We equip sewage works with solar drying halls: glazed sheds in which dewatered sludge lies on a level concrete floor until sun and air have dried it. The bed must be turned and aired many times a day, or it crusts over, rots and smells. Doing this by loader costs a driver and exposes him to the fumes. We need an unmanned, free-roaming sludge turning robot that works the whole floor, day and night, and that we can build ourselves in small numbers.

The hall supplies power through a five-core cable, 13 mm thick, from a spring reel under the roof. The cable may come from any bearing and must not wind up, however often the machine circles. The air is damp and carries ammonia and hydrogen sulphide. The hall is locked while the machine runs, but it must notice walls and survive leaning on them. Fitters need to lock it off at the machine itself.

| Need | Target or limit |
|---|---|
| Bed depth | 300 mm, tools within 20 mm of the floor |
| Turning tools | 433 N·m continuous, tips at 1.5 m/s or more |
| Travel | 0.5 m/s or more, 2,300 N continuous drive force |
| Turning circle between walls | 8.5 m at most |
| Width (hall doors) | 1.5 m at most |
| Length (trailer) | 2.7 m at most |
| Mass | 350 kg; the hall's hoist lifts 500 kg |
| Supply | 400 V three-phase, motors 3,950 W in total |
| Cable | carried at least 1.0 m above the floor |
| Surroundings | IP65, up to 45 °C, strong sun |
| Wall contact | full drive push without lasting damage |
| Volume | 20 a year |
| Build cost | €24,000 at most |

**Design reasoning**

**What the bed asks for**

The bed sets the first size. Any shaft that turns tools should run above 300 mm of sludge, and its tools should nearly touch the floor. With 750 mm wheels the axle stands at 375 mm, and the underside of a 60 mm roller at 345 mm. A 650 mm wheel would put it at 295 mm, in the bed. Tools reaching about 361 mm from the axle clear the concrete by 14 mm.

The simplest rigid machine has four wheels and steers by skidding. It would drag its tools sideways through the bed at every turn, and it needs separate left and right drives. I choose two halves joined by an upright hinge. Each half has one roller across its width, with a disc wheel at each end, so no extra axle is needed. The front roller mixes and the rear one travels. Both halves share the same basic frame, which also suits the cost limit.

Each axle lies 600 mm from the hinge, which bends 22° each way. The turning radius is 600 / tan 11° = 3,087 mm. The outermost part is a wall roller at √(3,712² + 405²) + 40 = 3,774 mm, so the circle is 7.55 m.

**Two rollers, two speeds**

Mixing takes 2.2 kW through 16:1 and a 2:1 chain: 44.7 rpm, 433 N·m at 92 % efficiency, and 1.7 m/s at the tips. Travel takes 1.5 kW through 47:1 and the same chain: 15.2 rpm, 866 N·m, 0.6 m/s, and 866 / 0.375 = 2,309 N at the rim. The mixing roller would drive its wheels at 1.75 m/s, so these run free on ball bearings. The travel wheels are keyed.

A gearmotor in line with the roller would take 542 mm of the 1,080 mm between bearings, and hang in the sludge. I put it high under the hood and bring the power down by a 25.4 mm pitch chain in an oil-filled case. The case has a radius of 150 mm at the axle, so it dips 75 mm into a full bed and widens the gap between mixing blades there from about 100 mm to about 190 mm. Since the halves face opposite ways, the rear paddles work most of the strip that the front case leaves.

The chain pulls with 866 / 0.1215 = 7.1 kN. A ball bearing beside the large sprocket passes most of this to the case's 2.5 mm back, which is bolted to one of the two ribs that carry the motor. The pull therefore closes on itself and hardly bends the roller. Shims under the gearmotor's feet take up chain wear.

For a jam I allow 1.5 times rated torque. One travel paddle then takes 1,299 / 0.36 = 3,608 N. Where the paddle begins, its spoke is 41 mm wide and 5 mm thick: 361 N·m / 1,416 mm³ = 255 MPa. Stainless 316 yields at about 220 MPa, so the edge gives a little, though the full section bears nearly a third more. This stays open: the spoke must be 48 mm wide there, for 361 N·m / 1,920 mm³ = 188 MPa. A mixing blade sees 289 N·m / 1,093 mm³ = 264 MPa where its bevels start, before any twist from its kinked tip, so the blades are of the much stronger 17-4PH and bolt on for replacement.

**The waist**

Each half stands on one axle and would tip without the other, so the hinge also carries the drives' reaction. Even the whole 1,299 N·m across bushes 79 mm apart gives 16.4 kN, or 18 MPa on a 30 × 30 mm bush. Fork and tongue are closed to boxes by folded webs.

To bend the waist at a standstill, one axle must slide sideways: 0.5 friction × 2,000 N × 0.6 m = 600 N·m. A linear actuator would do it, but its sliding rod would stand in grit. A crank and link keep only turning joints outside. The double worm gearbox gives 350 N·m, and the crank turns at least 1.87° per degree of waist, hence about 650 N·m at the weakest place. That margin is thin even without the drag of the tools, so the control should steer while rolling. The worm holds the waist without a brake.

**A cable from any side**

A turning mast head would need a large bearing. Instead a fixed hoop on the mast holds an eye bolt, which slides round to face the reel. A slip ring behind the eye takes up the twist. The eye hangs 1,279 mm above the floor, and the cable's slack loop stays above 1.0 m while the reel pulls.

Power runs down the mast to a padlockable isolator in the rear hood, then to a sealed box under each hood. Three cables cross the waist in slack loops through grommeted eyes: the feed unplugs at the isolator, the power and signal links at the rear box.

**Making twenty a year**

Galvanised steel is cheaper than 316, but the sludge would scour the zinc off. I keep 316 and save on tooling: frames are sawn square tube and laser-cut plate, welded and passivated; shafts and hubs are turned. Nothing is cast for us. The wheels are 6 mm plate discs, which cut through the bed to the concrete; five 200 mm windows take 7.5 kg out of each.

The cost limit decides the hoods too. Hand-laid laminate takes hours of labour for each of 40 hoods a year. Vacuum-formed ASA needs only simple moulds and stands the sun. It needs draft, here 9°, and room to grow: 0.095 mm/m·K × 1.03 m × 40 K = 3.9 mm between the side screws, which get slots of ±2 mm; at the nose screws, 0.66 m apart, the hood has to flex. Sensor pods and hood feet follow the curved skin, so they are printed in PA12.

**Walls**

Two ultrasonic sensors per hood look ahead, each turned 40° inward, and acetal rollers at the frame corners let the machine slide along a wall. At the nose, peak push is 1,299 / 0.375 = 3,464 N. A 30 × 4 mm rail on stays 270 mm apart would see 3,464 × 270 / 8 / 80 = 1,460 MPa by itself. A 1.2 mm plate welded along its top edge takes the push in its own plane instead.

An oblique wall meets a corner roller first. With 3,464 N ahead and 2,000 N sideways it takes √(3,464² + 2,000²) = 4,000 N, 57 mm out from the beam's end cap and 18.5 mm below the middle of its lug. The lug is 40 mm wide and 10 mm thick. It bends with 3,464 × 57 / 2,667 + 2,000 × 18.5 / 667 + 2,000 / 400 = 135 MPa and twists with 3,464 × 18.5 / 1,128 = 57 MPa, together √(135² + 3 × 57²) = 167 MPa. A 6 mm lug would see about 360 MPa and stay bent. It is welded all round, 4 mm deep, to a cap of 8 mm, since a 3 mm cap would dish under the lug's lower edge. The roller's push would open the joint under its 20 mm sleeve with 4,000 × 13.5 / 666 = 81 MPa; an M12 bolt drawn up to 20 kN holds it shut with 20,000 / 191 = 105 MPa.

**Assembly and service**

Each roller is built up with its chain case and bearings and lifted into the frame from below, held by four M16 bolts. Gearmotor, chain, wheels, box and hood follow. The halves meet on the hinge pin; steering, mast and cables come last. For service, five screws free a lid; with it off, four more and the plugs free a hood.

**Check against the brief**

- Bed: met for tool reach, with 14 mm to the floor; the chain cases wade, and their seals are to be tested.
- Mixing: speed met, 1.7 m/s. The 433 N·m only equal the need, at an assumed 92 % efficiency; the gearbox should become 17:1, for 460 N·m at 1.6 m/s.
- Travel: speed met, 0.6 m/s. The drive gives 2,309 N, but the wheels grip with only about 1,000 N, a miss on bare floor; whether the paddles find the rest or must grow has to be worked out from the sludge's strength, and is to be tested.
- Turning circle: met by geometry, 7.55 m; both travel wheels are keyed to one roller and scrub in curves, so the true circle is to be tested.
- Width and length: met, 1,330 mm over the wall rollers and 2,432 mm over the rubber.
- Mass: missed. I estimate 403 kg, still to be weighed; the hoist's 500 kg is kept. Shedding 53 kg would take thinner plate throughout and cost the wheels grip, so I ask the buyer: will 403 kg do?
- Supply: met, 2,200 + 1,500 + 250 = 3,950 W at 400 V.
- Cable height: missed with a slack cable, when the arm drops below 1.0 m. While the reel pulls, the lowest loop stays at about 1.09 m. Holding the arm level would not cure this, since hook and grip hang 0.42 m down from the strap's hole at 1.34 m. The mast needs a switch that stops all drives when the pull fails. It has to be worked out how this feels the arm drop at every bearing, though the arm rolls over once a lap, and how its signal reaches the main contactor; whether the machine then halts clear of the sagging cable is to be tested. Free circling is to be tested.
- IP65 and heat: the bought enclosures and connectors are rated for IP65 or better; the whole is to be tested. Motors are usually rated for 40 °C, so the makers must confirm them and the inverters for 45 °C. Ammonia can crack the brass glands and sockets, which must become stainless.
- Wall contact: about 200 MPa estimated in the bumper at full push, and 167 MPa in a corner lug at an oblique wall, against a yield of about 220 MPa; both are to be tested, the bumper once its plate's bending and buckling are worked out. A crash at full speed, ½ × 403 × 0.6² = 73 J, will dent the bumper, so the control must slow before contact. Noticing walls isn't shown: a smooth one square ahead throws the sensors' echo aside, so the pods must look straighter ahead.
- Lock-off: met by the isolator for all drives; the slip ring, mast and feed cable ahead of it stay live. Drawing the hall cable's coupler at the slip ring makes them dead too. A padlockable plug box, not in the model yet, must come with each machine and close round the drawn coupler, so that nobody plugs it back in during the work.
- Volume and cost: no process needs more than 20 a year. Not costed, so the parts must be priced before release; the shared frame, plate wheels, formed hoods and standard gearmotors serve the limit.

Two more weaknesses: the hinge lets the halves bend but not roll, so on an uneven floor a wheel can lift. And a travel wheel that wedges alone takes the whole 1,299 N·m, which puts about 350 MPa on its key's flank, beyond yield. It needs a second key opposite to share this.

**Slack cable**

The model that follows still lacks the switch for a slack cable. This holds up its release, as do the spokes, wheel keys, mixing gearbox, sensor pods, brass fittings and plug box, the open sums for paddles and bumper, the makers' word on 45 °C and the prices; the mass waits only for the buyer's answer.

design.py (build123d, millimetres) builds the pieces and their assembly, and ends with product, the parts list, where each made piece names the folder of its shop programs. Its other words: bodies: what moves as one, the first standing still; joins: how the copies of a body hold; joints: a tree, each at 0 in the pose drawn; loops: pins that close a linkage; couples: gears, screws, belts and cables; rolls: how it runs on the floor; cables: drawn only; order: each copy with the way it comes from, and how far; show: about six seconds of the product at work; along: threaded on before the wire is fixed; yearly: how many are made in a year; spec: the ratings, loads, sizes and flows of such a product; drives: what moves each axis. Part 1 of 4:

FILE: design.py
"""Sludge turning robot: two equal halves on a waist hinge, each with one roller, two disc wheels and a hood."""
import math
from collections import defaultdict
from functools import cache

from build123d import *


# Each half has its own frame: the waist hinge is its origin, +x points to its nose, the chain lies at -y.
WHEEL_D = 750
AXLE_X, AXLE_Z = 600, WHEEL_D / 2
BEND = -17
LOCK = 22  # the waist's range each way
GLUE = 0.1  # bond line

# Half frame
TUBE, TUBE_WALL, TUBE_R = 40, 2, 4
FRAME_TOP = 570
BEAM_X = 405  # cross beams and wall rollers, from the axle
BEAM_Y = 560  # half of a cross beam
BEAM_GAP = 30  # between the two waist beams
RAIL_Y = BEAM_Y - TUBE / 2
WAIST_X = AXLE_X - BEAM_X - TUBE / 2  # the waist beams' free face
FRAME_LOW = FRAME_TOP - 2 * TUBE - BEAM_GAP
CAP_T, LUG_T = 8, 10  # a wall roller takes up to 4 kN
PAD_L, PAD_W, PAD_T = 320, 60, 5  # bearing plate
STRUT_X, STRUT_ANGLE = 128, 45
EYE_H, EYE_D, EYE_HOLE, EYE_NECK, EYE_T = 42, 56, 28, 30, 12  # lifting lug, for slings up to 45 degrees from plumb

# Deck, ribs and motor platform
DECK_R, DECK_T, DECK_Y = 395.5, 1, 632
DECK_X = 394  # the flanges' edges, from the axle
DECK_BEND, DECK_FLAT = 2, 2
END_WALL_T = 0.8
DECK_SLOT_END = 104  # the chain case's slot runs from the flange's edge to this angle
DECK_OUT = DECK_R + DECK_T
RIB_T, RIB_R, RIB_SEAT = 5, 420, 135
RIB_Y = (-200, 10)
PLATFORM_W, PLATFORM_L, PLATFORM_T = 240, 215, 6

# Bumper and wall rollers
NOSE_X, BUMPER_R, BUMPER_Y, BUMPER_T = 1204, 1170, 600, 1.2
BAR_H, BAR_T, BAR_ANGLE, BAR_END = 30, 4, 28.5, 20
RUB_R, RUB_H, RUB_T, RUB_HOLE = BUMPER_R + 0.05, 22, 12, 5
RUB_SINK_D, RUB_SINK, RUB_SQUEEZE = 9, 6, 1  # the screws' heads lie well under the rubber's face, and are drawn into it
RUB_SCREWS = [-25, -15, -5, 5, 15, 25]  # degrees along the bumper
STAYS = {"Middle bumper stay": 0, "Bumper stay": RAIL_Y / 2, "End bumper stay": RAIL_Y}  # each way from the centre line
STAY_FOOT = TUBE - TUBE_R  # a stay reaches down to the cross beam's lower wall
ROLLER_Y, ROLLER_D, ROLLER_H, ROLLER_PIN = 625, 80, 25, 20
ROLLER_PLAY, ROLLER_COLLAR = 1, 3

# Wheels
TRACK_Y = 620  # outer face of a disc
DISC_T, RING_T, RING_W, RING_SCREWS = 6, 1.5, 35, 10
WINDOWS, WINDOW_D, WINDOW_PCD = 5, 200, 435
HUB_FLANGE_D, HUB_FLANGE_T, HUB_ROOT_R, HUB_PCD = 170, 8, 5, 140
BARREL_D, KEYED_BARREL_D, BOSS_D, BOSS_H = 82, 72, 94, 35
HUB_CAP_T, HUB_CAP_PCD = 2, 83
HUB_BEARING = (50, 72, 12)  # ball bearing 61910: bore, outside, width
BEARING_PRESS = 0.02  # N7 seats for the outer rings
HUB_SEAL, HUB_SHOULDER_D, SEAL_RING_L = (55, 72, 8), 67, 10  # shaft seal DIN 3760 on a wear ring
RETAINER_D, RETAINER_T, KEYED_PLAY = 60, 5, 0.05
BOLT_TURN = 180 / WINDOWS  # the hub's bolts stand between the windows
WHEEL_TURN = 29  # where a bolt of a free wheel stands

# Rollers
SHAFT_D, SHAFT_FIT, SHAFT_END = 50, 0.02, 638.5
COLLAR_D, SPIGOT_D, SPIGOT_L, SPIGOT_PLAY, WELD_BEVEL = 60, 52, 40, 0.08, 2.5
DRIVE_HOLLOW, END_HOLLOW = (28, 280), (36, 105)  # the stubs are drilled out from the pipe's side: diameter, depth
PIPE_D, PIPE_WALL = 60.3, 5
PIPE_FROM, PIPE_TO = -170, 490
KEY_W, KEY_H, KEY_SEAT, KEY_TOP = 14, 9, 5.5, 28.8  # DIN 6885 on a 50 mm shaft
WHEEL_KEY, WHEEL_KEY_Y, CHAIN_KEY = 56, 606, 70
SLEEVE_FROM, SLEEVE_BORE, CROSS_BOLTS, CROSS_HOLE = 340, 50.1, (430, 495), 12.2
TOOL_ROWS, TOOL_STAGGER, TOOL_R = 3, 40, 360
TOOL_Y = [-130, 10, 150, 290, 430]
OUTER_Y = {"front": [-360, -470], "rear": [-400]}  # tools outboard of the chain case
STAR_T, SPOKE_L, SPOKE_ROOT, SPOKE_TIP = 5, 345, 100, 22  # one spoke bears the drive's peak torque
SPOKE_HOLES = [(95, 34), (145, 28), (190, 22)]  # radius, diameter
PADDLE_W, PADDLE_NECK, PADDLE_H, PADDLE_T = 120, 36, 100, 3
CARRIER_HUB, CARRIER_ROOT, CARRIER_TIP, CARRIER_T = 120, 40, 15, 4
BLADE_W, BLADE_T, BLADE_ROOT, BLADE_BOLTS = 45, 5, 38, (55, 165)
BLADE_FLAT, BLADE_TIP, BLADE_KINK, BLADE_BEND = 254, 70, 30, 10
BLADE_EDGE_FROM, BLADE_BEVEL, BLADE_LAND = 200, 25, 1

# Pillow block UCP210
BLOCK_H, BLOCK_L, BLOCK_W, BLOCK_BOLTS, BLOCK_FOOT = 57.2, 206, 60, 159, 21
BLOCK_HUB, BLOCK_BODY, BLOCK_SEAT, BLOCK_RING = 113.6, 38, 90, 24
INSERT_D, INSERT_SHORT, INSERT_LONG, INSERT_GRUB = 62.5, 19, 32.6, 25

# Chain drive, ISO 606 16B-1
PITCH, CHAIN_ROLLER, CHAIN_INSIDE, CHAIN_INNER, CHAIN_PIN, CHAIN_WIDE = 25.4, 15.88, 17.02, 25.45, 8.28, 36.1
LINK_H, LINK_T, TOOTH_T = 21.08, 3.1, 16.2
SMALL_TEETH, LARGE_TEETH, LINKS, CENTRES = 15, 30, 68, 574.65
CHAIN_ANGLE, CHAIN_Y = 128, 250
SMALL_HUB, LARGE_HUB = (70, 48, 32.5), (80, 36, 38)  # diameter, and reach inward and outward from the chain's plane
HUB_NOSE, HUB_GRUB_Z = 3, 23  # the large hub is relieved for the bearing's outer ring, and has a set screw over each key
SHIM_L, SHIM_W, SHIM_T, TAKE_UP = 56, 44, 2, 14  # packs of shims under the gearmotor's feet, up to this high, take up the chain's slack

# Chain case
CASE_R, CASE_Y, CASE_DEPTH, CASE_T = 150, 205, 88, 1
BACK_T = 2.5  # the back carries the chain's pull from the roller to the motor's rib
CASE_BEARING, CASE_BEARING_Z = (50, 80, 16), -7  # ball bearing 6010 beside the sprocket, centred on the back
HOUSING_D, HOUSING_FLANGE, HOUSING_T, HOUSING_PCD, HOUSING_WALL = 90, 118, 7, 104, 4
CASE_RIM_W, CASE_RIM_T, CASE_SPLIT, CASE_BRIDGE = 12, 4, 395, 36
GASKET_T, GASKET_SET = 2, 1.6  # free and squeezed
SPONGE_T, SPONGE_SET = 4, 2.8  # soft closed-cell gaskets under thin sheet, free and squeezed
LOWER_ROW, LOWER_STEPS, LOWER_ANGLE = CASE_SPLIT - 10, 5, 30  # the lower cover holds the oil, and has its screws closer
SEAL_ROOM, SEAL_STRETCH, SEAL_W, SEAL_LIP = 5, 2, 7, 0.5  # V-rings V-50A and V-60A as fitted; free they are 9 wide
CASE_SCREWS = [(424, y) for y in (-115, -45, 45, 115)]
GEAR_GAP, GEAR_FOAM_T, GEAR_FOAM_D = 4, 6, 184  # the gearbox's flange slides on a foam ring when the chain is set
OIL_LEVEL, PLUG_HOLE = 100, 12.5  # gear oil, filled through the breather's hole up to the level plug this far under the axle
STALL_AT, STALL_D, STALL_L, STALL_GAP = (500, -70), 30, 70, 4

# Roller gearmotors
FOOT_H, FOOT_T, FOOT_Y, FOOT_Z = 130, 18, 98, (-25, -186)
JACK_Z = (-57, -154)  # jacking screws lift the gearmotor for its shims
GEAR_FLANGE, GEAR_PILOT, GEAR_L = 200, 130, 220
MOTOR_D, MOTOR_L, COWL_L = 196, 322, 102
OUTPUT_D, OUTPUT_L, OUTPUT_KEY_W, OUTPUT_KEY_L, OUTPUT_KEY_TOP = 40, 80, 12, 70, 23.3  # DIN 748 shaft end with its DIN 6885 key
OUTPUT_WASHER_D, VANE_R, VANE_W, VANE_T = 50, 120, 30, 4
MOTOR_RPM, MOTOR_WATTS, EFFICIENCY = 1430, {"front": 2200, "rear": 1500}, 0.92
GEARING = {"front": 16, "rear": 47}

# Waist hinge
PIN_D, PIN_HEAD, PIN_HEAD_T, PIN_SCREW = 30, 60, 5, 23
HINGE_R, HINGE_W, TONGUE_T = 42, 180, 5
UPPER_FORK_T, LOWER_FORK_T, FORK_LAP = 8, 6, 28  # the forks lap over and under the waist beams
WEB_T, WEB_NOSE, WEB_Y, WEB_BEND = 3, 50, 80, 4  # a folded web closes each pair of plates to a box
HINGE_BOSS_D, HINGE_PLAY = 50, 0.5
HINGE_BUSH = (30.04, 34, 30, 45, 2)  # bore, outside, length, flange and its thickness
HINGE_BOSS_L = FRAME_TOP - FRAME_LOW - 2 * (HINGE_PLAY + HINGE_BUSH[4])

# Steering
STEER_AT, STEER_OFFSET = (60, -335), 60  # the crank's axis; the motor stands further out
STEER_Z, STEER_PLATE_T, STEER_BOX, STEER_BOX_H, STEER_BOLTS = 478, 8, 130, 106, 90
STEER_MOTOR_D, STEER_MOTOR_L, STEER_COWL_L = 138, 213, 55  # IEC frame 71
STEER_GEARING, STEER_TORQUE = 900, 350
CRANK_R, CRANK_T, CRANK_Z = 115, 20, 437
CRANK_FLANGE, CRANK_FLANGE_T, CRANK_PILOT, CRANK_PCD, CRANK_SINK = 80, 12, 35, 60, 18.3  # the gearbox's output flange
LINK_L, LINK_D, LINK_AT, LINK_SPACER = 237, 30, (150, 220), 5
ROD_END_W, ROD_END_L, ROD_END_IN = 25, 78, 32  # M20 x 1.5
SWITCH_R, SWITCH_LEAD, SWITCH_GAP = 96, 18, 2  # a sensor meets the crank's edge, which runs this many degrees beside its middle
CRANK_HUB_R, CRANK_END_R = 44, 26
STOP_D, STOP_L, STOP_ALONG, STOP_PAST = 25, 34, 72, 4  # pegs stop the crank this many degrees past each end switch
STEER_EDGES, DOUBLER_T, BRACE_T = (-78, 116), 4, 5  # the plate's sides from the crank's axis
BRACES = {"Long brace": (74, 166), "Short brace": (-69, 56)}  # place across the plate, length

# Mast and cable arm
MAST_X, MAST_WALL, MAST_TOP = 25, 3, 1238
MAST_HEEL, MAST_TOE, MAST_FOOT_T = (-14, 48), (120, 38), 8  # the foot's corners
MAST_SCREWS = [(x, side * y) for x, y in ((MAST_X, 34), (102, 24)) for side in (-1, 1)]
GUSSET_L, GUSSET_H, GUSSET_T = 70, 60, 4
SOCKET_Z, SOCKET_SCREWS, OUTLET_Z = 1112, 62, 680
HEAD, HEAD_H, HEAD_D, HEAD_T, HEAD_BOLT_Z = 45, 84, 62, 8, 1195
CRUSH_D, CRUSH_WALL = 12, 1.5  # the bolt is drawn tight on a tube through head and mast
HOOP_ROD, HOOP_HOLE, HOOP_R, HOOP_LEG, HOOP_IN = 10, 10.2, 19, 20, 6
ARM_X, ARM_D, ARM_L, ROTOR_D, ROTOR_L = 35.8, 65, 125, 75, 45
STRAP_W, STRAP_T, STRAP_SCREWS, STRAP_HOLE = 25, 5, (11, 33), 12
STRAP_PATH = [50, (15, 7), 90, (-25, 7), 45]
HOOK_L, HOOK_WIRE, HOOK_ENDS = 80, 8, (10, 16)  # snap hook DIN 5299 C; the radii of its ends run to the wire's middle
THIMBLE_R, THIMBLE_WIRE, BOOT_L = 10, 5, 45
CABLE_D, GRIP_AT, GRIP_L, CABLE_RISE, CABLE_END = 13, (580, 20), 180, 20, 600

HOOD_TILT, HOOD_WALL, HOOD_DRAFT, HOOD_BASE = 30, 3.6, 9, 200
# Sections in the hood's tilted frame about the axle: x, crown, shoulder, half width, shoulder radius
HOOD_ROWS = [(-660, 396, 322, 558, 55), (-520, 469, 388, 560, 55), (-380, 519, 432, 562, 55),
             (-240, 549, 457, 564, 55), (-100, 561, 462, 566, 52), (40, 556, 446, 566, 48),
             (180, 534, 403, 564, 40), (320, 492, 332, 560, 32), (460, 425, 240, 556, 30)]
HOOD_GAP, RAKE_X, RAKE = 0.5, 650, 38  # the open end leans toward the waist from this point of the sill
SILL_Z = FRAME_TOP + BUMPER_T
DRAIN_Y = 200  # two drain notches in the sill, at which the trimmed skirts part from the hood
RIM_T, RIM_W, RIM_FROM = 5, 48, 262
RIM_STEP = [(300, 540), (345, 480), (700, 430)]  # the rim widens under each shoulder: up the open end, and across
LID_TIP, LID_CHEEK, LID_CORNER, LID_BACK, LID_R, LID_SEAM = 355, (268, 215), (-495, 512), -562, 20, 1.2
LEDGE_OUT, LEDGE_IN, LEDGE_T = 15, 68, 3.5
LID_LOCKS = [(185, -232), (185, 232), (-364, -470), (-364, 470), (-520, 0)]
ROSETTE_D, ROSETTE_H, LOCK_HOLE = 32, 5, 10
PANEL_HOLE = 22.5  # IEC 60947-5-1, for lamps and switches
POD_AT, POD_TOE, POD_D, POD_TAIL, POD_L = (1048, 405, 682), 40, 62, 22, 200
SCOOP = [(455, 930), (503, 857), (665, 857)]
SCOOP_FLOOR, SCOOP_TOE, SCOOP_WALL, SWITCH_AT = 541, 9, 4, (518, 882)
LAMPS = {"Green lamp": (605, 831), "Red lamp": (549, 831)}
SIDE_FOOT, NOSE_FOOT = (565, 515), (1062, 330)  # the hood's screws
SIDE_FOOT_H, HOOD_LUG_T, HOOD_LUG_SLOT = 30, 3, 4  # the slot lets the hood grow in the sun

# Electrical boxes
BOX_AT, BOX_W, BOX_L, BOX_H, BOX_T, BOX_LID = (550, 160, 800), 200, 400, 120, 1.25, 15
FOAM_T, FOAM_SET = 3, 2  # the lid's gasket, free and squeezed
BOX_FEET = [(x, y) for x in (-70, 70) for y in (-187, 187)]
MOUNT_H, STAND_W, STAND_T, STAND_BEND, STAND_FOOT, STAND_ANGLES = 15, 40, 2, 4, 20, (25, 20)
PANEL_W, PANEL_L, PANEL_T = 170, 390, 5
BONDED_T, LUG_RING_T = 1, 0.8  # sealing washer and ring terminal
# Devices on the panel: place, size, and the spacing of their two screws
DEVICES = {"Contactor": ((20, 17), (76, 45, 65), 90), "Power supply": ((20, 62), (76, 36, 60), 90), "Breaker": ((-45, 138), (54, 76, 70), 90),
           "Receiver": ((-52, 135), (36, 56, 25), 70), "Terminals": ((-52, 24), (40, 100, 20), 114)}
EAR_T = 5.5
# The inverter hangs on the box's wall, with its heat sink and fan outside
INVERTER_AT, INVERTER_L, INVERTER_H, INVERTER_DEEP = ("nose", -102, 52), 150, 84, 90
SINK_L, SINK_H, SINK_DEEP = 126, 66, 40
SINK_SCREWS = [(x, y) for x in (-30, 30) for y in (-69.5, 69.5)]
EARTH_AT, EARTH_Z = ("waist", 110, 30, 6.3), 386  # in the box's wall, and on a stand's leg over the axle
LUG_AT, CABLE_LUG_D = (195, 612), 34  # eyes that lead the cables to the waist
CABLE_LUGS = {"power": 112, "signal": 176, "switches": -130, "feed": -380}
BOARD_AT, BOARD_W, BOARD_L, BOARD_T, BOARD_HOLES, BOARD_LIFT, HEADER_H = (28, 134), 104, 92, 1.6, (94, 82), 10, 9
BOARD_PLUGS = {"stall": (-35, 38), "left pod": (-21.5, 38), "right pod": (-8, 38), "link": (22, 38), "lamps": (45, 14), "receiver": (-45, 12), "inverter": (-45, -12),
               "switch 1": (-35, -38), "switch 2": (-21.5, -38), "switch 3": (-8, -38), "starter": (14, -38), "supply": (34, -38)}
# Cable entries: wall, place along it, height, thread
GLANDS = {"motor": ("waist", -102, 70, 20), "power": ("waist", -20, 75, 20), "signal": ("waist", 60, 70, 20),
          "feed": ("chain", -48, 78, 20), "stall": ("chain", -74, 40, 12), "switches": ("chain", -42, 38, 20),
          "lamps": ("lamp", 0, 60, 16), "left pod": ("nose", 150, 60, 16), "right pod": ("nose", 110, 60, 16)}
# The hoods' leads, and the links across the waist, end in keyed M12 plugs
HOOD_LEADS, WAIST_LEADS = ("lamps", "left pod", "right pod"), {"power": "Power", "signal": "Link"}
M12_SOCKET_H, M12_PLUG_L, M12_NOSE = 12, 42, 8
INSERT_PCD = 6.4  # the three holes of the crank sensors' gland
POWER_D, SIGNAL_D, MAINS_D, SENSOR_D, EARTH_D = 9, 9, 6, 4, 3.4  # cables
AERIAL_AT, AERIAL_ELBOW, AERIAL_L = ("waist", 172, 60, 12), 60, 420

# Standard fasteners by thread
HEX = {3: (5.5, 2, 2.4), 6: (10, 4, 5.2), 8: (13, 5.3, 6.8), 10: (16, 6.4, 8.4), 12: (18, 7.5, 10.8),
       16: (24, 10, 14.8), 20: (30, 12.5, 18)}  # across flats, head, nut
CLEAR = {3: 3.2, 4: 4.5, 5: 5.5, 6: 6.6, 8: 9, 10: 11, 12: 13, 16: 17.5}

UP = (Align.CENTER, Align.CENTER, Align.MIN)
DOWN = (Align.CENTER, Align.CENTER, Align.MAX)
AXLE = Pos(AXLE_X, 0, AXLE_Z)
SIDE = AXLE * Rot(90, 0, 0)  # seen from the chain side: z points out of that side
CHAIN = SIDE * Rot(0, 0, CHAIN_ANGLE)  # x runs from the axle to the gearmotor
HOOD = AXLE * Rot(0, HOOD_TILT, 0)
SILL_PLANE = Plane(HOOD.inverse() * Pos(AXLE_X, 0, SILL_Z + HOOD_GAP))
RAKE_PLANE = Plane(HOOD.inverse() * Pos(RAKE_X, 0, SILL_Z) * Rot(0, 90 - RAKE, 0))
PAD_Z = AXLE_Z + BLOCK_H
STRUT_L = (FRAME_TOP - TUBE - PAD_Z - PAD_T) / math.sin(math.radians(STRUT_ANGLE))
LOWER_RAIL_L = (BEAM_X - TUBE / 2 - STRUT_X - TUBE / 2 / math.sin(math.radians(STRUT_ANGLE))
                - (FRAME_LOW + TUBE / 2 - PAD_Z - PAD_T) / math.tan(math.radians(STRUT_ANGLE)))
BEARING_IN, BEARING_OUT = RAIL_Y - INSERT_SHORT, RAIL_Y + INSERT_LONG
SPROCKET_IN, SPROCKET_OUT = CHAIN_Y - LARGE_HUB[1], CHAIN_Y + LARGE_HUB[2]
PINION_OUT, GEAR_Y = CHAIN_Y + SMALL_HUB[2], CASE_Y - GEAR_GAP
PLATFORM_X = CENTRES - FOOT_H - SHIM_T - PLATFORM_T
COVER_Y = CASE_Y + BACK_T + CASE_DEPTH + SPONGE_SET
HOOP_Z = MAST_TOP + HEAD_T - HOOP_IN
ARM_Z = HOOP_Z + HOOP_LEG + HOOP_R


def polar(radius, degrees):
    return radius * math.cos(math.radians(degrees)), radius * math.sin(math.radians(degrees))


def circle_of(diameter, count, start=0):
    return [polar(diameter / 2, start + 360 * k / count) for k in range(count)]


def half_section(*corners):
    """Half of a round piece, to revolve about z. A corner is (diameter, z) or (diameter, z, chamfer)."""
    points, outline = [Vector(c[0] / 2, c[1]) for c in corners], []
    for k, corner in enumerate(corners):
        near = points[k - 1], points[(k + 1) % len(points)]
        outline += [points[k] + (p - points[k]).normalized() * corner[2] for p in near] if len(corner) > 2 else [points[k]]
    with BuildSketch(Plane.XZ) as section:
        with BuildLine():
            Polyline(*outline, close=True)
        make_face()
    return section.sketch


def strip_ends(path, t, start=(0, 0), heading=0):
    """The frame at the start of each length or bend of a strip, and at its end."""
    frames = [Pos(*start) * Rot(0, 0, heading)]
    for part in path:
        if isinstance(part, tuple):
            centre = Pos(0, part[1] + t if part[0] > 0 else -part[1])
            frames.append(frames[-1] * centre * Rot(0, 0, part[0]) * centre.inverse())
        else:
            frames.append(frames[-1] * Pos(part, 0))
    return frames


def strip(plane, path, t, start=(0, 0), heading=0):
    """The edge of bent sheet: lengths and (angle, inside radius) bends, with the metal left of the way."""
    frames = strip_ends(path, t, start, heading)
    with BuildSketch(plane) as edge:
        with BuildLine():
            for part, a, b in zip(path, frames, frames[1:]):
                for side in (Pos(0, 0), Pos(0, t)):
                    if isinstance(part, tuple):
                        middle = a * strip_ends([(part[0] / 2, part[1])], t)[1]
                        ThreePointArc(*[(f * side).position for f in (a, middle, b)])
                    else:
                        Line((a * side).position, (b * side).position)
            for end in (frames[0], frames[-1]):
                Line(end.position, (end * Pos(0, t)).position)
        make_face()
    return edge.sketch


def tube_section(size=TUBE, wall=TUBE_WALL):
    with BuildSketch() as section:
        RectangleRounded(size, size, 2 * wall)
        RectangleRounded(size - 2 * wall, size - 2 * wall, wall, mode=Mode.SUBTRACT)
    return section.sketch


def drilled_disc(d, *rings):
    """A disc with groups of holes: (diameter, places)."""
    with BuildSketch() as disc:
        Circle(d / 2)
        for size, places in rings:
            with Locations(*places):
                Circle(size / 2, mode=Mode.SUBTRACT)
    return disc.sketch


def lever(r0, r1, length):
    """Two round ends on the x axis, joined by their tangents."""
    angle = math.degrees(math.acos((r0 - r1) / length))
    (ax, ay), (bx, by) = polar(r0, angle), polar(r1, angle)
    with BuildSketch() as outline:
        with BuildLine():
            ThreePointArc((ax, ay), (-r0, 0), (ax, -ay))
            Line((ax, -ay), (length + bx, -by))
            ThreePointArc((length + bx, -by), (length + r1, 0), (length + bx, by))
            Line((length + bx, by), (ax, ay))
        make_face()
    return outline.sketch


def tab(radius, length, width):
    """A round end about the origin that widens to a straight foot at x = length."""
    angle = math.degrees(math.atan2(width / 2, length) + math.acos(radius / math.hypot(length, width / 2)))
    x, y = polar(radius, angle)
    with BuildSketch() as outline:
        with BuildLine():
            ThreePointArc((x, y), (-radius, 0), (x, -y))
            Polyline((x, -y), (length, -width / 2), (length, width / 2), (x, y))
        make_face()
    return outline.sketch


def hexagon(flats, z=0):
    with BuildSketch(Plane.XY.offset(z)) as outline:
        RegularPolygon(flats / 2, 6, major_radius=False)
    return outline.sketch


CENTRE = [(0, 0)]


# ---------------------------------------------------------------- half frame

def sawn_tube(length):
    with BuildPart() as tube:
        extrude(tube_section(), amount=length / 2, both=True)
    return tube.part


def make_cross_beam():
    return sawn_tube(2 * BEAM_Y)


def make_side_rail():
    return sawn_tube(2 * BEAM_X - TUBE)


def make_beam_post():
    return sawn_tube(BEAM_GAP)


def make_strut():
    with BuildPart() as strut:
        extrude(tube_section(), amount=STRUT_L + TUBE, both=True)
        for z, keep in ((0, Keep.TOP), (STRUT_L, Keep.BOTTOM)):
            split(bisect_by=Plane(Pos(0, 0, z) * Rot(0, STRUT_ANGLE - 90, 0)), keep=keep)
    return strut.part


def make_lower_rail():
    """Ties the lower waist beam to the strut, against which it is mitred."""
    with BuildPart() as rail:
        extrude(tube_section(), amount=LOWER_RAIL_L + TUBE)
        split(bisect_by=Plane(Pos(0, 0, LOWER_RAIL_L) * Rot(0, STRUT_ANGLE - 90, 0)), keep=Keep.BOTTOM)
    return rail.part


def make_beam_cap():
    with BuildPart() as cap:
        with BuildSketch():
            RectangleRounded(TUBE, TUBE, TUBE_R)
        extrude(amount=CAP_T)
    return cap.part


def roller_lug(cap):
    with BuildPart() as lug:
        extrude(tab(TUBE / 2, ROLLER_Y - BEAM_Y - cap, TUBE), amount=LUG_T)
        Hole(CLEAR[12] / 2)
    return lug.part


def make_roller_lug():
    return roller_lug(CAP_T)


def make_waist_roller_lug():
    return roller_lug(EYE_T)


def make_lifting_lug():
    """Caps the upper waist beam and is welded all round it; the neck stands clear of the deck's flange."""
    eye = ((EYE_NECK - TUBE) / 2, TUBE / 2 + EYE_H)
    with BuildPart() as lug:
        with BuildSketch():
            RectangleRounded(TUBE, TUBE, TUBE_R)
            with Locations(eye):
                Circle(EYE_D / 2)
                Rectangle(EYE_NECK, eye[1], align=(Align.CENTER, Align.MAX))
            fillet(vertices().filter_by(lambda v: TUBE / 2 + 5 < v.Y < eye[1]), 15)
        extrude(amount=EYE_T)
        with Locations(eye):
            Hole(EYE_HOLE / 2)
    return lug.part


def make_bearing_plate():
    with BuildPart() as plate:
        with BuildSketch():
            RectangleRounded(PAD_L, PAD_W, 6)
        extrude(amount=PAD_T)
        with GridLocations(BLOCK_BOLTS, 0, 2, 1):  # UCP210 foot
            Hole(CLEAR[16] / 2)
    return plate.part


DECK_SLOT_Y = (CASE_Y - 1, COVER_Y + 8)


def deck_path():
    reach, rise = DECK_OUT + DECK_BEND, FRAME_TOP - AXLE_Z
    angle = math.acos((rise + DECK_T + DECK_BEND) / math.hypot(reach, DECK_FLAT)) - math.atan(DECK_FLAT / reach)
    flange, fold = DECK_X - reach * math.sin(angle) - DECK_FLAT * math.cos(angle), (math.degrees(angle), DECK_BEND)
    return [flange, fold, DECK_FLAT, (-2 * fold[0], DECK_R), DECK_FLAT, fold, flange]


def make_deck():
    """Rolled over the roller about the axle; its ends are the wheel arches."""
    rise = FRAME_TOP - AXLE_Z
    with BuildPart() as deck:
        extrude(strip(Plane.XZ, deck_path(), DECK_T, (-DECK_X, rise)), amount=DECK_Y, both=True)
        with BuildSketch(Plane.XZ.offset(DECK_SLOT_Y[0])):  # the chain case passes here
            Polygon((-BEAM_X, 0), (0, 0), polar(450, DECK_SLOT_END), (-BEAM_X, 450), align=None)
        extrude(amount=DECK_SLOT_Y[1] - DECK_SLOT_Y[0], dir=(0, -1, 0), mode=Mode.SUBTRACT)
    return deck.part


SIDE_SCREW_Z = AXLE_Z + DECK_OUT + 0.1 + SIDE_FOOT_H / 2


def make_hood_lug():
    """Stands on the deck; its screw is driven from the open waist."""
    height = SIDE_SCREW_Z - AXLE_Z - math.sqrt(DECK_OUT ** 2 - (AXLE_X - SIDE_FOOT[0]) ** 2)
    with BuildPart() as lug:
        with BuildSketch():
            add(tab(12, height, 40))
            SlotCenterToCenter(HOOD_LUG_SLOT, CLEAR[6], rotation=90, mode=Mode.SUBTRACT)
        extrude(amount=HOOD_LUG_T)
    return lug.part


def make_end_wall():
    with BuildPart() as wall:
        with BuildSketch():
            Circle(DECK_R - 0.05)
            split(bisect_by=Plane(origin=(0, FRAME_TOP - AXLE_Z), z_dir=(0, 1, 0)))
            fillet(vertices().group_by(Axis.Y)[0], 3)
        extrude(amount=END_WALL_T)
    return wall.part


def on_chain(x, y):
    """A point of the chain's frame, seen from the side about the axle."""
    return tuple(Vector(x, y).rotate(Axis.Z, CHAIN_ANGLE))[:2]


def make_arch_rib():
    """Spans the deck from beam to beam, and carries the motor platform and the chain case."""
    floor, inside = FRAME_TOP - AXLE_Z, DECK_OUT + 0.2
    sheet, relief = floor + DECK_T, 8
    foot = math.sqrt(inside ** 2 - (sheet + relief) ** 2)
    toe = (math.sqrt(RIB_R ** 2 - (sheet + relief) ** 2), sheet + relief)
    back = polar(RIB_R, 103)
    with BuildPart() as rib:
        with BuildSketch():
            with BuildLine():
                ThreePointArc((-foot, sheet + relief), (0, inside), (foot, sheet + relief))
                Polyline((foot, sheet + relief), (foot + 2 * relief, sheet), (DECK_X - 1, sheet), (DECK_X - 1, sheet + relief), toe)
                ThreePointArc(toe, (0, RIB_R), back)
                Polyline(back, on_chain(PLATFORM_X, -RIB_SEAT), on_chain(PLATFORM_X, RIB_SEAT), (-BEAM_X - 15, floor + 15),
                         (-BEAM_X - 15, floor), (-DECK_X - 1, floor), (-DECK_X - 1, sheet), (-foot - 2 * relief, sheet), (-foot, sheet + relief))
            make_face()
        extrude(amount=RIB_T)
        with Locations(*[on_chain(*p) for p in CASE_SCREWS]):
            Hole(CLEAR[10] / 2)
    return rib.part


PLATFORM_SCREWS = [(y, z - GEAR_GAP + PLATFORM_L / 2) for y in (-FOOT_Y, FOOT_Y) for z in FOOT_Z]


def make_motor_platform():
    with BuildPart() as platform:
        with BuildSketch():
            RectangleRounded(PLATFORM_W, PLATFORM_L, 8)
            RectangleRounded(PLATFORM_W - 90, PLATFORM_L - 70, 25, mode=Mode.SUBTRACT)
        extrude(amount=PLATFORM_T)
        with Locations(*PLATFORM_SCREWS):
            Hole(CLEAR[10] / 2)
    return platform.part


def make_motor_shim():
    """Slides in round its slackened bolt; the slot opens to -x."""
    with BuildPart() as shim:
        with BuildSketch():
            RectangleRounded(SHIM_L, SHIM_W, 4)
            with Locations((-SHIM_L / 2, 0)):
                SlotCenterToCenter(SHIM_L, CLEAR[10], mode=Mode.SUBTRACT)
        extrude(amount=SHIM_T)
    return shim.part


STAND_TOP = BOX_AT[2] - BONDED_T - MOUNT_H - AXLE_Z


def stand_path():
    """A hat section whose feet lie on the deck."""
    bend, feet = (-90, STAND_BEND), [[STAND_FOOT, (90 - angle, STAND_BEND)] for angle in STAND_ANGLES]
    toes = [(Rot(0, 0, angle) * Pos(-STAND_FOOT / 2, DECK_OUT + 0.02)).position for angle in STAND_ANGLES]
    knees = [strip_ends(foot, STAND_T, toe, angle)[-1].position for foot, toe, angle in zip(feet, toes, STAND_ANGLES)]
    legs = [STAND_TOP - STAND_T - STAND_BEND - knee.Y for knee in knees]
    top = -knees[0].X - knees[1].X - 2 * STAND_BEND
    return [*feet[0], legs[0], bend, top, bend, legs[1], *feet[1][::-1]], STAND_T, tuple(toes[0])[:2], STAND_ANGLES[0]


STAND_HOLES = [BOX_AT[0] - AXLE_X + x for x, _ in BOX_FEET[::2]]
STAND_EARTH = Pos(strip_ends(*stand_path())[2].position.X - STAND_T, 0, EARTH_Z) * Rot(0, -90, 0)


def make_box_stand():
    with BuildPart() as stand:
        extrude(strip(Plane.XZ, *stand_path()), amount=STAND_W / 2, both=True)
        with Locations(*[(x, 0, STAND_TOP) for x in STAND_HOLES]):
            Hole(CLEAR[6] / 2)
        with Locations(STAND_EARTH):
            Cylinder(CLEAR[6] / 2, 4 * STAND_T, mode=Mode.SUBTRACT)
    return stand.part


def make_cable_lug():
    with BuildPart() as lug:
        extrude(tab(CABLE_LUG_D / 2, LUG_AT[1] - FRAME_TOP, CABLE_LUG_D), amount=MAST_WALL)
        Hole(20 / 2)
    return lug.part


# ---------------------------------------------------------------- bumper and wall rollers

BUMPER_CENTRE = NOSE_X - BUMPER_R


def make_bumper_plate():
    back, corner = AXLE_X + DECK_X + 0.5 - BUMPER_CENTRE, math.sqrt(BUMPER_R ** 2 - BUMPER_Y ** 2)
    with BuildPart() as plate:
        with BuildSketch():
            with BuildLine():
                ThreePointArc((corner, -BUMPER_Y), (BUMPER_R, 0), (corner, BUMPER_Y))
                Polyline((corner, BUMPER_Y), (back, BUMPER_Y), (back, -BUMPER_Y), (corner, -BUMPER_Y))
            make_face()
            fillet(vertices().group_by(Axis.X)[-1], 15)
        extrude(amount=BUMPER_T)
        with Locations(*[(NOSE_FOOT[0] - BUMPER_CENTRE, side * NOSE_FOOT[1]) for side in (-1, 1)]):
            Hole(CLEAR[6] / 2)
    return plate.part


def bumper_path(radius, t):
    start = Vector(radius, BAR_END).rotate(Axis.Z, BAR_ANGLE)
    return [BAR_END, (-2 * BAR_ANGLE, radius), BAR_END], t, (start.X, start.Y), BAR_ANGLE - 90


def bumper_band(radius, t, height, hole):
    with BuildPart() as band:
        extrude(strip(Plane.XY, *bumper_path(radius, t)), amount=height / 2, both=True)
        with Locations(*[Rot(0, 0, angle) * Pos(radius, 0) * Rot(0, 90, 0) for angle in RUB_SCREWS]):
            Cylinder(hole / 2, 4 * t, mode=Mode.SUBTRACT)
    return band.part


def make_bumper_rail():
    return bumper_band(BUMPER_R - BAR_T, BAR_T, BAR_H, 4)


RUB_SEATS = [Rot(0, 0, angle) * Pos(RUB_R + RUB_T - RUB_SINK, 0) * Rot(0, 90, 0) for angle in RUB_SCREWS]


def make_rub_strip():
    with BuildPart() as buffer:
        add(bumper_band(RUB_R, RUB_T, RUB_H, RUB_HOLE))
        with Locations(*RUB_SEATS):
            add(revolved((0, RUB_SQUEEZE - 0.3 * RUB_SINK_D), (RUB_SINK_D, RUB_SQUEEZE), (RUB_SINK_D, RUB_T), (0, RUB_T)), mode=Mode.SUBTRACT)
    return buffer.part


def make_bumper_stay(name):
    length = BUMPER_CENTRE + math.sqrt((BUMPER_R - BAR_T) ** 2 - (STAYS[name] + BAR_T / 2) ** 2) - (AXLE_X + BEAM_X + TUBE / 2) - 0.1
    with BuildPart() as stay:
        with BuildSketch():
            Polygon((0, 0), (0, -STAY_FOOT), (length, -BAR_H), (length, 0), align=None)
        extrude(amount=BAR_T)
    return stay.part


def make_wall_roller():
    bore = ROLLER_PIN + 0.3
    with BuildPart() as roller:
        revolve(half_section((bore, 0, 0.5), (ROLLER_D, 0, 3), (ROLLER_D, ROLLER_H, 3), (bore, ROLLER_H, 0.5)), Axis.Z)
    return roller.part


def make_roller_sleeve():
    top = ROLLER_H + ROLLER_PLAY
    with BuildPart() as sleeve:
        revolve(half_section((12.5, -ROLLER_COLLAR), (32, -ROLLER_COLLAR, 0.5), (32, 0), (ROLLER_PIN, 0), (ROLLER_PIN, top, 0.5), (12.5, top)), Axis.Z)
    return sleeve.part


# ---------------------------------------------------------------- wheels

RING_PLACES = circle_of(WHEEL_D - RING_W, RING_SCREWS, 18)
HUB_PLACES, DISC_PLACES = circle_of(HUB_PCD, WINDOWS), circle_of(HUB_PCD, WINDOWS, BOLT_TURN)
CAP_PLACES = circle_of(HUB_CAP_PCD, 4, 45)
CAP_THREAD = 10
HUB_FLOOR, HUB_SEAT = SHAFT_END - TRACK_Y + 0.5, HUB_BEARING[1] - BEARING_PRESS


def make_wheel_disc():
    with BuildPart() as disc:
        extrude(drilled_disc(WHEEL_D, (WINDOW_D, circle_of(WINDOW_PCD, WINDOWS)), (BARREL_D + 0.4, CENTRE),
                             (CLEAR[12], DISC_PLACES), (6, RING_PLACES)), amount=DISC_T)
    return disc.part


def make_rim_ring():
    with BuildPart() as ring:
        extrude(drilled_disc(WHEEL_D, (WHEEL_D - 2 * RING_W, CENTRE), (CLEAR[6], RING_PLACES)), amount=RING_T)
    return ring.part


def hub(*inboard):
    """One piece with its flange. z = 0 is the disc's outer face; the corners given run from the floor of the cap's room round the inner end."""
    with BuildPart() as part:
        revolve(half_section(*inboard, (BARREL_D, 0), (HUB_FLANGE_D, 0, 0.5), (HUB_FLANGE_D, HUB_FLANGE_T, 0.5), (BOSS_D, HUB_FLANGE_T),
                             (BOSS_D, BOSS_H, 0.5), (HUB_SEAT, BOSS_H, 0.5)), Axis.Z)
        fillet(part.faces().filter_by_position(Axis.Z, HUB_FLANGE_T - 0.1, HUB_FLANGE_T + 0.1).edges().sort_by(SortBy.RADIUS)[0], HUB_ROOT_R)
        with Locations(*HUB_PLACES):
            Hole(CLEAR[12] / 2)
        with Locations(*[(x, y, BOSS_H) for x, y in CAP_PLACES]):
            Cylinder(5 / 2, CAP_THREAD + 3, align=DOWN, mode=Mode.SUBTRACT)
    return part.part


def make_keyed_hub():
    bore, inner, pilot = SHAFT_D + KEYED_PLAY, BEARING_OUT - TRACK_Y, -DISC_T - 2
    with BuildPart() as part:
        add(hub((HUB_SEAT, HUB_FLOOR), (bore, HUB_FLOOR, 0.5), (bore, inner, 1), (KEYED_BARREL_D, inner, 1), (KEYED_BARREL_D, pilot), (BARREL_D, pilot, 1)))
        with Locations((KEY_TOP / 2, 0, 0)):
            Box(KEY_TOP, KEY_W, 200, mode=Mode.SUBTRACT)
    return part.part


FREE_HUB_END = BEARING_OUT - TRACK_Y + 1
HUB_SHOULDERS = (BEARING_OUT - TRACK_Y + SEAL_RING_L + HUB_BEARING[2], HUB_FLOOR - HUB_BEARING[2])


def make_free_hub():
    """Two sealed ball bearings against a shoulder, behind a shaft seal."""
    seat, (inner, outer) = HUB_SEAT, HUB_SHOULDERS
    return hub((seat, outer), (HUB_SHOULDER_D, outer), (HUB_SHOULDER_D, inner), (seat, inner), (seat, FREE_HUB_END, 0.5), (BARREL_D, FREE_HUB_END, 1))


def make_seal_ring():
    """The seal's lip wears this ring, and not the welded roller."""
    return boss(HUB_SEAL[0], SHAFT_D + KEYED_PLAY, SEAL_RING_L)


def make_bearing_spacer():
    return boss(HUB_SEAL[0], SHAFT_D + KEYED_PLAY, HUB_SHOULDERS[1] - HUB_SHOULDERS[0])


def make_hub_cap():
    with BuildPart() as cap:
        extrude(drilled_disc(BOSS_D - 1, (CLEAR[5], CAP_PLACES)), amount=HUB_CAP_T)
    return cap.part


def make_cap_gasket():
    with BuildPart() as gasket:
        extrude(drilled_disc(BOSS_D - 1, (HUB_BEARING[1], CENTRE), (CLEAR[5], CAP_PLACES)), amount=GASKET_T)
    return gasket.part


def make_wheel_retainer():
    with BuildPart() as washer:
        extrude(drilled_disc(RETAINER_D, (CLEAR[12], CENTRE)), amount=RETAINER_T)
    return washer.part


def make_output_washer():
    """Holds the small sprocket on; its two vanes pass the stall sensor, outboard of the chain."""
    with BuildPart() as washer:
        with BuildSketch():
            Circle(OUTPUT_WASHER_D / 2)
            RectangleRounded(2 * VANE_R, VANE_W, 5)
        extrude(amount=VANE_T)
        Hole(CLEAR[12] / 2)
    return washer.part


# ---------------------------------------------------------------- rollers

END_THREAD = 26
WHEEL_KEYWAY = (WHEEL_KEY_Y, WHEEL_KEY)
CHAIN_KEYWAY = ((SPROCKET_IN + SPROCKET_OUT) / 2, CHAIN_KEY)


KEY_TURNS = (0, 180)  # two keys drive the large sprocket


def stub(pipe_end, steps, hollow, keyways, cross_holes=()):
    """An end of the roller; z is the distance from the robot's centre line, and steps are the corners from its collar down to the shaft."""
    spigot, start, (bore, depth) = SPIGOT_D - SPIGOT_PLAY, pipe_end - SPIGOT_L, hollow
    with BuildPart() as part:
        revolve(half_section((0, start + depth), (bore, start + depth), (bore, start), (spigot, start, 1), (spigot, pipe_end), (COLLAR_D, pipe_end, WELD_BEVEL),
                             *steps, (SHAFT_D - SHAFT_FIT, SHAFT_END, 1), (0, SHAFT_END)), Axis.Z)
        with Locations((0, 0, SHAFT_END)):
            Cylinder(12 / 2, END_THREAD + 4, align=DOWN, mode=Mode.SUBTRACT)
        for (z, length), turn in keyways:
            with BuildSketch(Plane.YZ.rotated((0, 0, turn)).offset(SHAFT_D / 2 - KEY_SEAT)):
                with Locations((0, z)):
                    SlotOverall(length, KEY_W, rotation=90)
            extrude(amount=KEY_H, mode=Mode.SUBTRACT)
        for z in cross_holes:
            with Locations((0, 0, z)):
                Cylinder(CROSS_HOLE / 2, COLLAR_D, rotation=(0, 90, 0), mode=Mode.SUBTRACT)
    return part.part


DRIVE_SHOULDER = CASE_Y + CASE_BEARING_Z
CHAIN_KEYWAYS = [(CHAIN_KEYWAY, turn) for turn in KEY_TURNS]


def drive_stub(keyways):
    tight = SHAFT_D + 0.01  # k5 under the chain case's bearing
    steps = [(COLLAR_D, DRIVE_SHOULDER, 1), (tight, DRIVE_SHOULDER), (tight, SPROCKET_IN - 1), (SHAFT_D - SHAFT_FIT, SPROCKET_IN)]
    return stub(-PIPE_FROM, steps, DRIVE_HOLLOW, CHAIN_KEYWAYS + keyways, CROSS_BOLTS)


def end_stub(keyways):
    return stub(PIPE_TO, [(COLLAR_D, BEARING_IN, 1), (SHAFT_D - SHAFT_FIT, BEARING_IN)], END_HOLLOW, keyways)


def make_travel_drive_stub():
    return drive_stub([(WHEEL_KEYWAY, 0)])


def make_travel_end_stub():
    return end_stub([(WHEEL_KEYWAY, 0)])


def make_mixing_drive_stub():
    return drive_stub([])


def make_mixing_end_stub():
    return end_stub([])


def make_roller_pipe():
    """Each end is bored for its stub's spigot, and bevelled for a full weld."""
    bore, length, deep = PIPE_D - 2 * PIPE_WALL, PIPE_TO - PIPE_FROM, SPIGOT_L + 1
    with BuildPart() as pipe:
        revolve(half_section((bore, deep + 3), (SPIGOT_D, deep), (SPIGOT_D, 0, 0.5), (PIPE_D, 0, WELD_BEVEL), (PIPE_D, length, WELD_BEVEL),
                             (SPIGOT_D, length, 0.5), (SPIGOT_D, length - deep), (bore, length - deep - 3)), Axis.Z)
    return pipe.part


def make_tool_sleeve():
    """Carries the tools outboard of the chain case and its seal."""
    length = BEARING_IN - SLEEVE_FROM
    with BuildPart() as sleeve:
        revolve(half_section((SLEEVE_BORE, 0, 1), (PIPE_D, 0, 1), (PIPE_D, length, 0.5), (SLEEVE_BORE, length, 1)), Axis.Z)
        with Locations(*[(0, 0, y - SLEEVE_FROM) for y in CROSS_BOLTS]):
            Cylinder(CROSS_HOLE / 2, 2 * PIPE_D, rotation=(0, 90, 0), mode=Mode.SUBTRACT)
    return sleeve.part


SPOKE_TAPER = math.degrees(math.atan((SPOKE_ROOT - SPOKE_TIP) / 2 / SPOKE_L))
PADDLE_SEAT = Pos(SPOKE_L, SPOKE_TIP / 2) * Rot(0, 0, -SPOKE_TAPER) * Pos(TOOL_R - SPOKE_L, 0) * Rot(-90, 0, 0)


def make_spoke_star():
    with BuildPart() as star:
        with BuildSketch():
            with PolarLocations(0, TOOL_ROWS):
                Polygon((0, SPOKE_ROOT / 2), (0, -SPOKE_ROOT / 2), (SPOKE_L, -SPOKE_TIP / 2), (SPOKE_L, SPOKE_TIP / 2), align=None)
            fillet(vertices().filter_by(lambda v: math.hypot(v.X, v.Y) < SPOKE_ROOT), 40)
        extrude(amount=STAR_T)
        Hole(PIPE_D / 2 + 0.2)
        for radius, d in SPOKE_HOLES:
            with PolarLocations(radius, TOOL_ROWS):
                Hole(d / 2)
    return star.part


def make_paddle():
    """Bell-shaped grip plate; its tip is at x = 0."""
    with BuildPart() as paddle:
        with BuildSketch():
            with BuildLine():
                Polyline((0, 0), (0, PADDLE_W / 2), (-25, PADDLE_W / 2))
                RadiusArc((-25, PADDLE_W / 2), (-PADDLE_H, PADDLE_NECK / 2), 90)
                Line((-PADDLE_H, PADDLE_NECK / 2), (-PADDLE_H, 0))
                mirror(about=Plane.XZ)
            make_face()
        extrude(amount=PADDLE_T)
    return paddle.part


def make_blade_carrier():
    with BuildPart() as carrier:
        with BuildSketch():
            Circle(CARRIER_HUB / 2)
            with PolarLocations(0, TOOL_ROWS):
                add(lever(CARRIER_ROOT, CARRIER_TIP, BLADE_BOLTS[1]))
            fillet(vertices().filter_by(lambda v: math.hypot(v.X, v.Y) < CARRIER_HUB), 20)
        extrude(amount=CARRIER_T)
        Hole(PIPE_D / 2 + 0.2)
        with Locations(*[at for r in BLADE_BOLTS for at in circle_of(2 * r, TOOL_ROWS)]):
            Hole(CLEAR[10] / 2)
    return carrier.part


BLADE_PATH = [BLADE_FLAT, (BLADE_KINK, BLADE_BEND), BLADE_TIP]
BLADE_EDGE = (BLADE_EDGE_FROM, BLADE_ROOT + BLADE_FLAT - 10)


def blade_blank():
    with BuildPart() as blank:
        extrude(strip(Plane.XZ, BLADE_PATH, BLADE_T, (BLADE_ROOT, 0)), amount=BLADE_W / 2, both=True)
        with Locations(*[(r, 0) for r in BLADE_BOLTS]):
            Hole(CLEAR[10] / 2)
    return blank.part


def make_blade():
    """Both edges are bevelled, since the roller reverses."""
    run = (BLADE_T - BLADE_LAND) / math.tan(math.radians(BLADE_BEVEL))
    with BuildPart() as blade:
        add(blade_blank())
        for side in (-1, 1):
            with BuildSketch(Plane.YZ.offset(BLADE_EDGE[0])):
                with BuildLine():
                    Polyline((side * BLADE_W / 2, BLADE_LAND), (side * BLADE_W / 2, BLADE_T), (side * (BLADE_W / 2 - run), BLADE_T), close=True)
                make_face()
            extrude(amount=BLADE_EDGE[1] - BLADE_EDGE[0], dir=(1, 0, 0), mode=Mode.SUBTRACT)
    return blade.part


# ---------------------------------------------------------------- chain case

RIM_MIDDLE = CASE_R - CASE_T - CASE_RIM_W / 2

LOWER_SCREWS = ([polar(RIM_MIDDLE, a) for a in range(90, 271, LOWER_ANGLE)] + [(LOWER_ROW, s * RIM_MIDDLE / 2) for s in (-1, 0, 1)]
                + [(LOWER_ROW * (k + 1) / LOWER_STEPS, s * RIM_MIDDLE) for k in range(LOWER_STEPS) for s in (-1, 1)])
UPPER_SCREWS = [(CENTRES + x, y) for x, y in (polar(RIM_MIDDLE, a) for a in (-90, -30, 30, 90))] + [(460, s * RIM_MIDDLE) for s in (-1, 1)] + [(CASE_SPLIT + 10, s * 85) for s in (-1, 1)]
HOUSING_SCREWS = circle_of(HOUSING_PCD, 6)
GEAR_MIDDLE = CENTRES - SHIM_T + TAKE_UP / 2
LEVEL_AT = polar(OIL_LEVEL, 270 - CHAIN_ANGLE)


def case_outline(radius):
    with BuildSketch() as outline:
        with Locations((CENTRES / 2, 0)):
            SlotCenterToCenter(CENTRES, 2 * radius)
    return outline.sketch


def make_case_back():
    with BuildPart() as back:
        with BuildSketch():
            add(case_outline(CASE_R))
            with Locations((GEAR_MIDDLE, 0)):  # the gearbox's flange covers this slot wherever it stands
                SlotCenterToCenter(TAKE_UP, GEAR_PILOT + 2, mode=Mode.SUBTRACT)
        extrude(amount=BACK_T)
        Hole(HOUSING_D / 2 + 0.15)
        for d, places in ((6, HOUSING_SCREWS), (10, CASE_SCREWS)):
            with Locations(*places):
                Hole(CLEAR[d] / 2)
    return back.part


def make_flange_gasket():
    with BuildPart() as gasket:
        with BuildSketch():
            Circle(GEAR_FOAM_D / 2)
            SlotCenterToCenter(TAKE_UP, GEAR_PILOT + 2, mode=Mode.SUBTRACT)
        extrude(amount=GEAR_FOAM_T)
    return gasket.part


HOUSING_END = CASE_BEARING_Z - HOUSING_WALL


def make_bearing_housing():
    """z = 0 lies on the case's back, with sealant between; the pillow blocks are locked last, so that this bearing takes no thrust."""
    _, outside, width = CASE_BEARING
    seat, mouth, hole = outside - BEARING_PRESS, CASE_BEARING_Z + width, COLLAR_D + SEAL_ROOM
    with BuildPart() as housing:
        revolve(half_section((hole, HOUSING_END, 0.5), (HOUSING_D, HOUSING_END, 1), (HOUSING_D, -HOUSING_T), (HOUSING_FLANGE, -HOUSING_T, 1), (HOUSING_FLANGE, 0),
                             (HOUSING_D, 0), (HOUSING_D, mouth, 1), (seat, mouth, 0.5), (seat, CASE_BEARING_Z), (hole, CASE_BEARING_Z)), Axis.Z)
        with Locations(*HOUSING_SCREWS):
            Hole(6 / 2)
    return housing.part


BAND_END, BAND_HALF = (-180, CASE_R - CASE_T), CENTRES / 2 - 0.1
BAND_PATH = [BAND_HALF, BAND_END, CENTRES, BAND_END, BAND_HALF], CASE_T, (CENTRES - BAND_HALF, CASE_R - CASE_T)
BREATHER = Pos(CENTRES, 0, CASE_DEPTH / 2) * Rot(0, 0, 90 - CHAIN_ANGLE) * Pos(CASE_R, 0) * Rot(0, 90, 0)
DRAIN = Pos(0, 0, CASE_DEPTH / 2) * Rot(0, 0, 270 - CHAIN_ANGLE) * Pos(CASE_R, 0) * Rot(0, 90, 0)  # at the lowest point


def make_case_band():
    with BuildPart() as band:
        extrude(strip(Plane.XY, *BAND_PATH), amount=CASE_DEPTH, dir=(0, 0, 1))
        with Locations(BREATHER, DRAIN):
            Cylinder(PLUG_HOLE / 2, 10, mode=Mode.SUBTRACT)
    return band.part


def case_frame(radius, hole):
    """The rim that the covers are screwed to, with a bridge under their seam."""
    with BuildSketch(mode=Mode.PRIVATE) as windows:
        add(case_outline(CASE_R - CASE_T - CASE_RIM_W))
        with Locations((CASE_SPLIT, 0)):
            Rectangle(CASE_BRIDGE, 2 * CASE_R, mode=Mode.SUBTRACT)
        fillet(vertices().filter_by(lambda v: abs(v.X - CASE_SPLIT) < CASE_BRIDGE), 6)
    with BuildSketch() as frame:
        add(case_outline(radius))
        add(windows.sketch, mode=Mode.SUBTRACT)
        with Locations(*LOWER_SCREWS, *UPPER_SCREWS):
            Circle(hole / 2, mode=Mode.SUBTRACT)
    return frame.sketch


def make_case_rim():
    with BuildPart() as rim:
        extrude(case_frame(CASE_R - CASE_T - 0.05, 4), amount=CASE_RIM_T)
    return rim.part


def make_case_gasket():
    with BuildPart() as gasket:
        extrude(case_frame(CASE_R, CLEAR[4]), amount=SPONGE_T)
    return gasket.part


def case_cover(side, screws, *holes):
    with BuildPart() as cover:
        extrude(case_outline(CASE_R), amount=CASE_T)
        split(bisect_by=Plane.YZ.offset(CASE_SPLIT + side * 0.3), keep=Keep.TOP if side > 0 else Keep.BOTTOM)
        with Locations(*screws):
            Hole(CLEAR[4] / 2)
        for d, at in holes:
            with Locations(at):
                Hole(d / 2)
    return cover.part


def make_lower_cover():
    return case_cover(-1, LOWER_SCREWS, (SHAFT_D + SEAL_ROOM, (0, 0)), (PLUG_HOLE, LEVEL_AT))


def make_upper_cover():
    return case_cover(1, UPPER_SCREWS, (STALL_D + 1, STALL_AT))


# ---------------------------------------------------------------- waist hinge and steering

PIN_SCREWS = [(0, -PIN_SCREW), (0, PIN_SCREW)]


def fork(t, holes, size):
    with BuildPart() as plate:
        with BuildSketch():
            add(tab(HINGE_R, WAIST_X, HINGE_W))
            with Locations((WAIST_X, 0)):
                Rectangle(FORK_LAP, HINGE_W, align=(Align.MIN, Align.CENTER))
        extrude(amount=t)
        Hole(PIN_D / 2)
        with Locations(*holes):
            Hole(size / 2)
    return plate.part


def make_upper_fork():
    with BuildPart() as plate:
        add(fork(UPPER_FORK_T, MAST_SCREWS, 8))
        with Locations((WAIST_X + FORK_LAP, RIB_Y[1] - RIB_T / 2)):  # round the arch rib's foot
            Box(2 * FORK_LAP - 8, RIB_T + 3, 3 * UPPER_FORK_T, mode=Mode.SUBTRACT)
    return plate.part


def make_lower_fork():
    return fork(LOWER_FORK_T, PIN_SCREWS, 6)


def make_tongue():
    """Welded in line with the outer wall of its beam."""
    with BuildPart() as tongue:
        extrude(tab(HINGE_R, WAIST_X, HINGE_W), amount=TONGUE_T)
        Hole(HINGE_BOSS_D / 2 + 0.2)
    return tongue.part


def web_path():
    """A U whose legs point at the hinge's axis, so that they carry the waist's twist in shear."""
    lean = math.atan(WEB_Y / WAIST_X)
    corner = (WEB_BEND + WEB_T) * math.tan((math.pi / 2 - lean) / 2)
    leg, bend = (WAIST_X - WEB_NOSE) / math.cos(lean) - corner - WEB_T * math.tan(lean), (90 - math.degrees(lean), WEB_BEND)
    start = Vector(WAIST_X - WEB_T * math.sin(lean), 0) * (1 / math.cos(lean))
    return [leg, bend, 2 * (WEB_NOSE * math.tan(lean) - corner), bend, leg], WEB_T, tuple(start.rotate(Axis.Z, math.degrees(lean)))[:2], 180 + math.degrees(lean)


FORK_WEB_H, TONGUE_WEB_H = FRAME_TOP - FRAME_LOW, HINGE_BOSS_L - 2 * TONGUE_T


def hinge_web(height):
    with BuildPart() as web:
        extrude(strip(Plane.XY, *web_path()), amount=height, dir=(0, 0, 1))
    return web.part


def make_fork_web():
    return hinge_web(FORK_WEB_H)


def make_tongue_web():
    return hinge_web(TONGUE_WEB_H)


def boss(outside, bore, length):
    with BuildPart() as part:
        revolve(half_section((bore, 0, 0.5), (outside, 0, 0.5), (outside, length, 0.5), (bore, length, 0.5)), Axis.Z)
    return part.part


NIPPLE = Pos(HINGE_BOSS_D / 2, 0, HINGE_BOSS_L / 2) * Rot(0, 90, 0)


def make_hinge_boss():
    with BuildPart() as housing:
        add(boss(HINGE_BOSS_D, HINGE_BUSH[1], HINGE_BOSS_L))
        with Locations(NIPPLE):
            Cylinder(6 / 2, HINGE_BOSS_D / 2, mode=Mode.SUBTRACT)
    return housing.part


def make_hinge_pin():
    shank, top = PIN_D - 0.04, FRAME_TOP - FRAME_LOW + UPPER_FORK_T + LOWER_FORK_T - 0.5
    with BuildPart() as pin:
        revolve(half_section((0, -PIN_HEAD_T), (PIN_HEAD, -PIN_HEAD_T, 0.5), (PIN_HEAD, 0), (shank, 0), (shank, top, 1), (0, top)), Axis.Z)
        with Locations(*PIN_SCREWS):
            Hole(CLEAR[6] / 2)
    return pin.part


def link_pin(bend):
    """Where the link is pinned to the rear half."""
    return Vector(*LINK_AT).rotate(Axis.Z, 180 + bend)


def crank_angle(bend):
    way = link_pin(bend) - Vector(*STEER_AT)
    return math.degrees(math.atan2(way.Y, way.X) - math.acos((way.length ** 2 + CRANK_R ** 2 - LINK_L ** 2) / (2 * way.length * CRANK_R)))


STEER_SCREWS = [(x * STEER_BOLTS / 2, y * STEER_BOLTS / 2) for x in (-1, 1) for y in (-1, 1)]
STEER_SWITCHES = [polar(SWITCH_R, crank_angle(bend) + edge * SWITCH_LEAD) for bend, edge in ((-LOCK, 1), (0, 1), (LOCK, -1))]
CRANK_SCREWS = circle_of(CRANK_PCD, 6, 30)


def crank_stop(bend, side):
    """Where a peg touches the crank's flank."""
    taper = math.asin((CRANK_HUB_R - CRANK_END_R) / CRANK_R)
    across = (CRANK_HUB_R + STOP_D / 2 - STOP_ALONG * math.sin(taper)) / math.cos(taper)
    return tuple(Vector(STOP_ALONG, side * across).rotate(Axis.Z, crank_angle(bend) + side * STOP_PAST))[:2]


CRANK_STOPS = [crank_stop(-LOCK, 1), crank_stop(LOCK, -1)]
STEER_ROOT = WAIST_X - DOUBLER_T - STEER_AT[0]
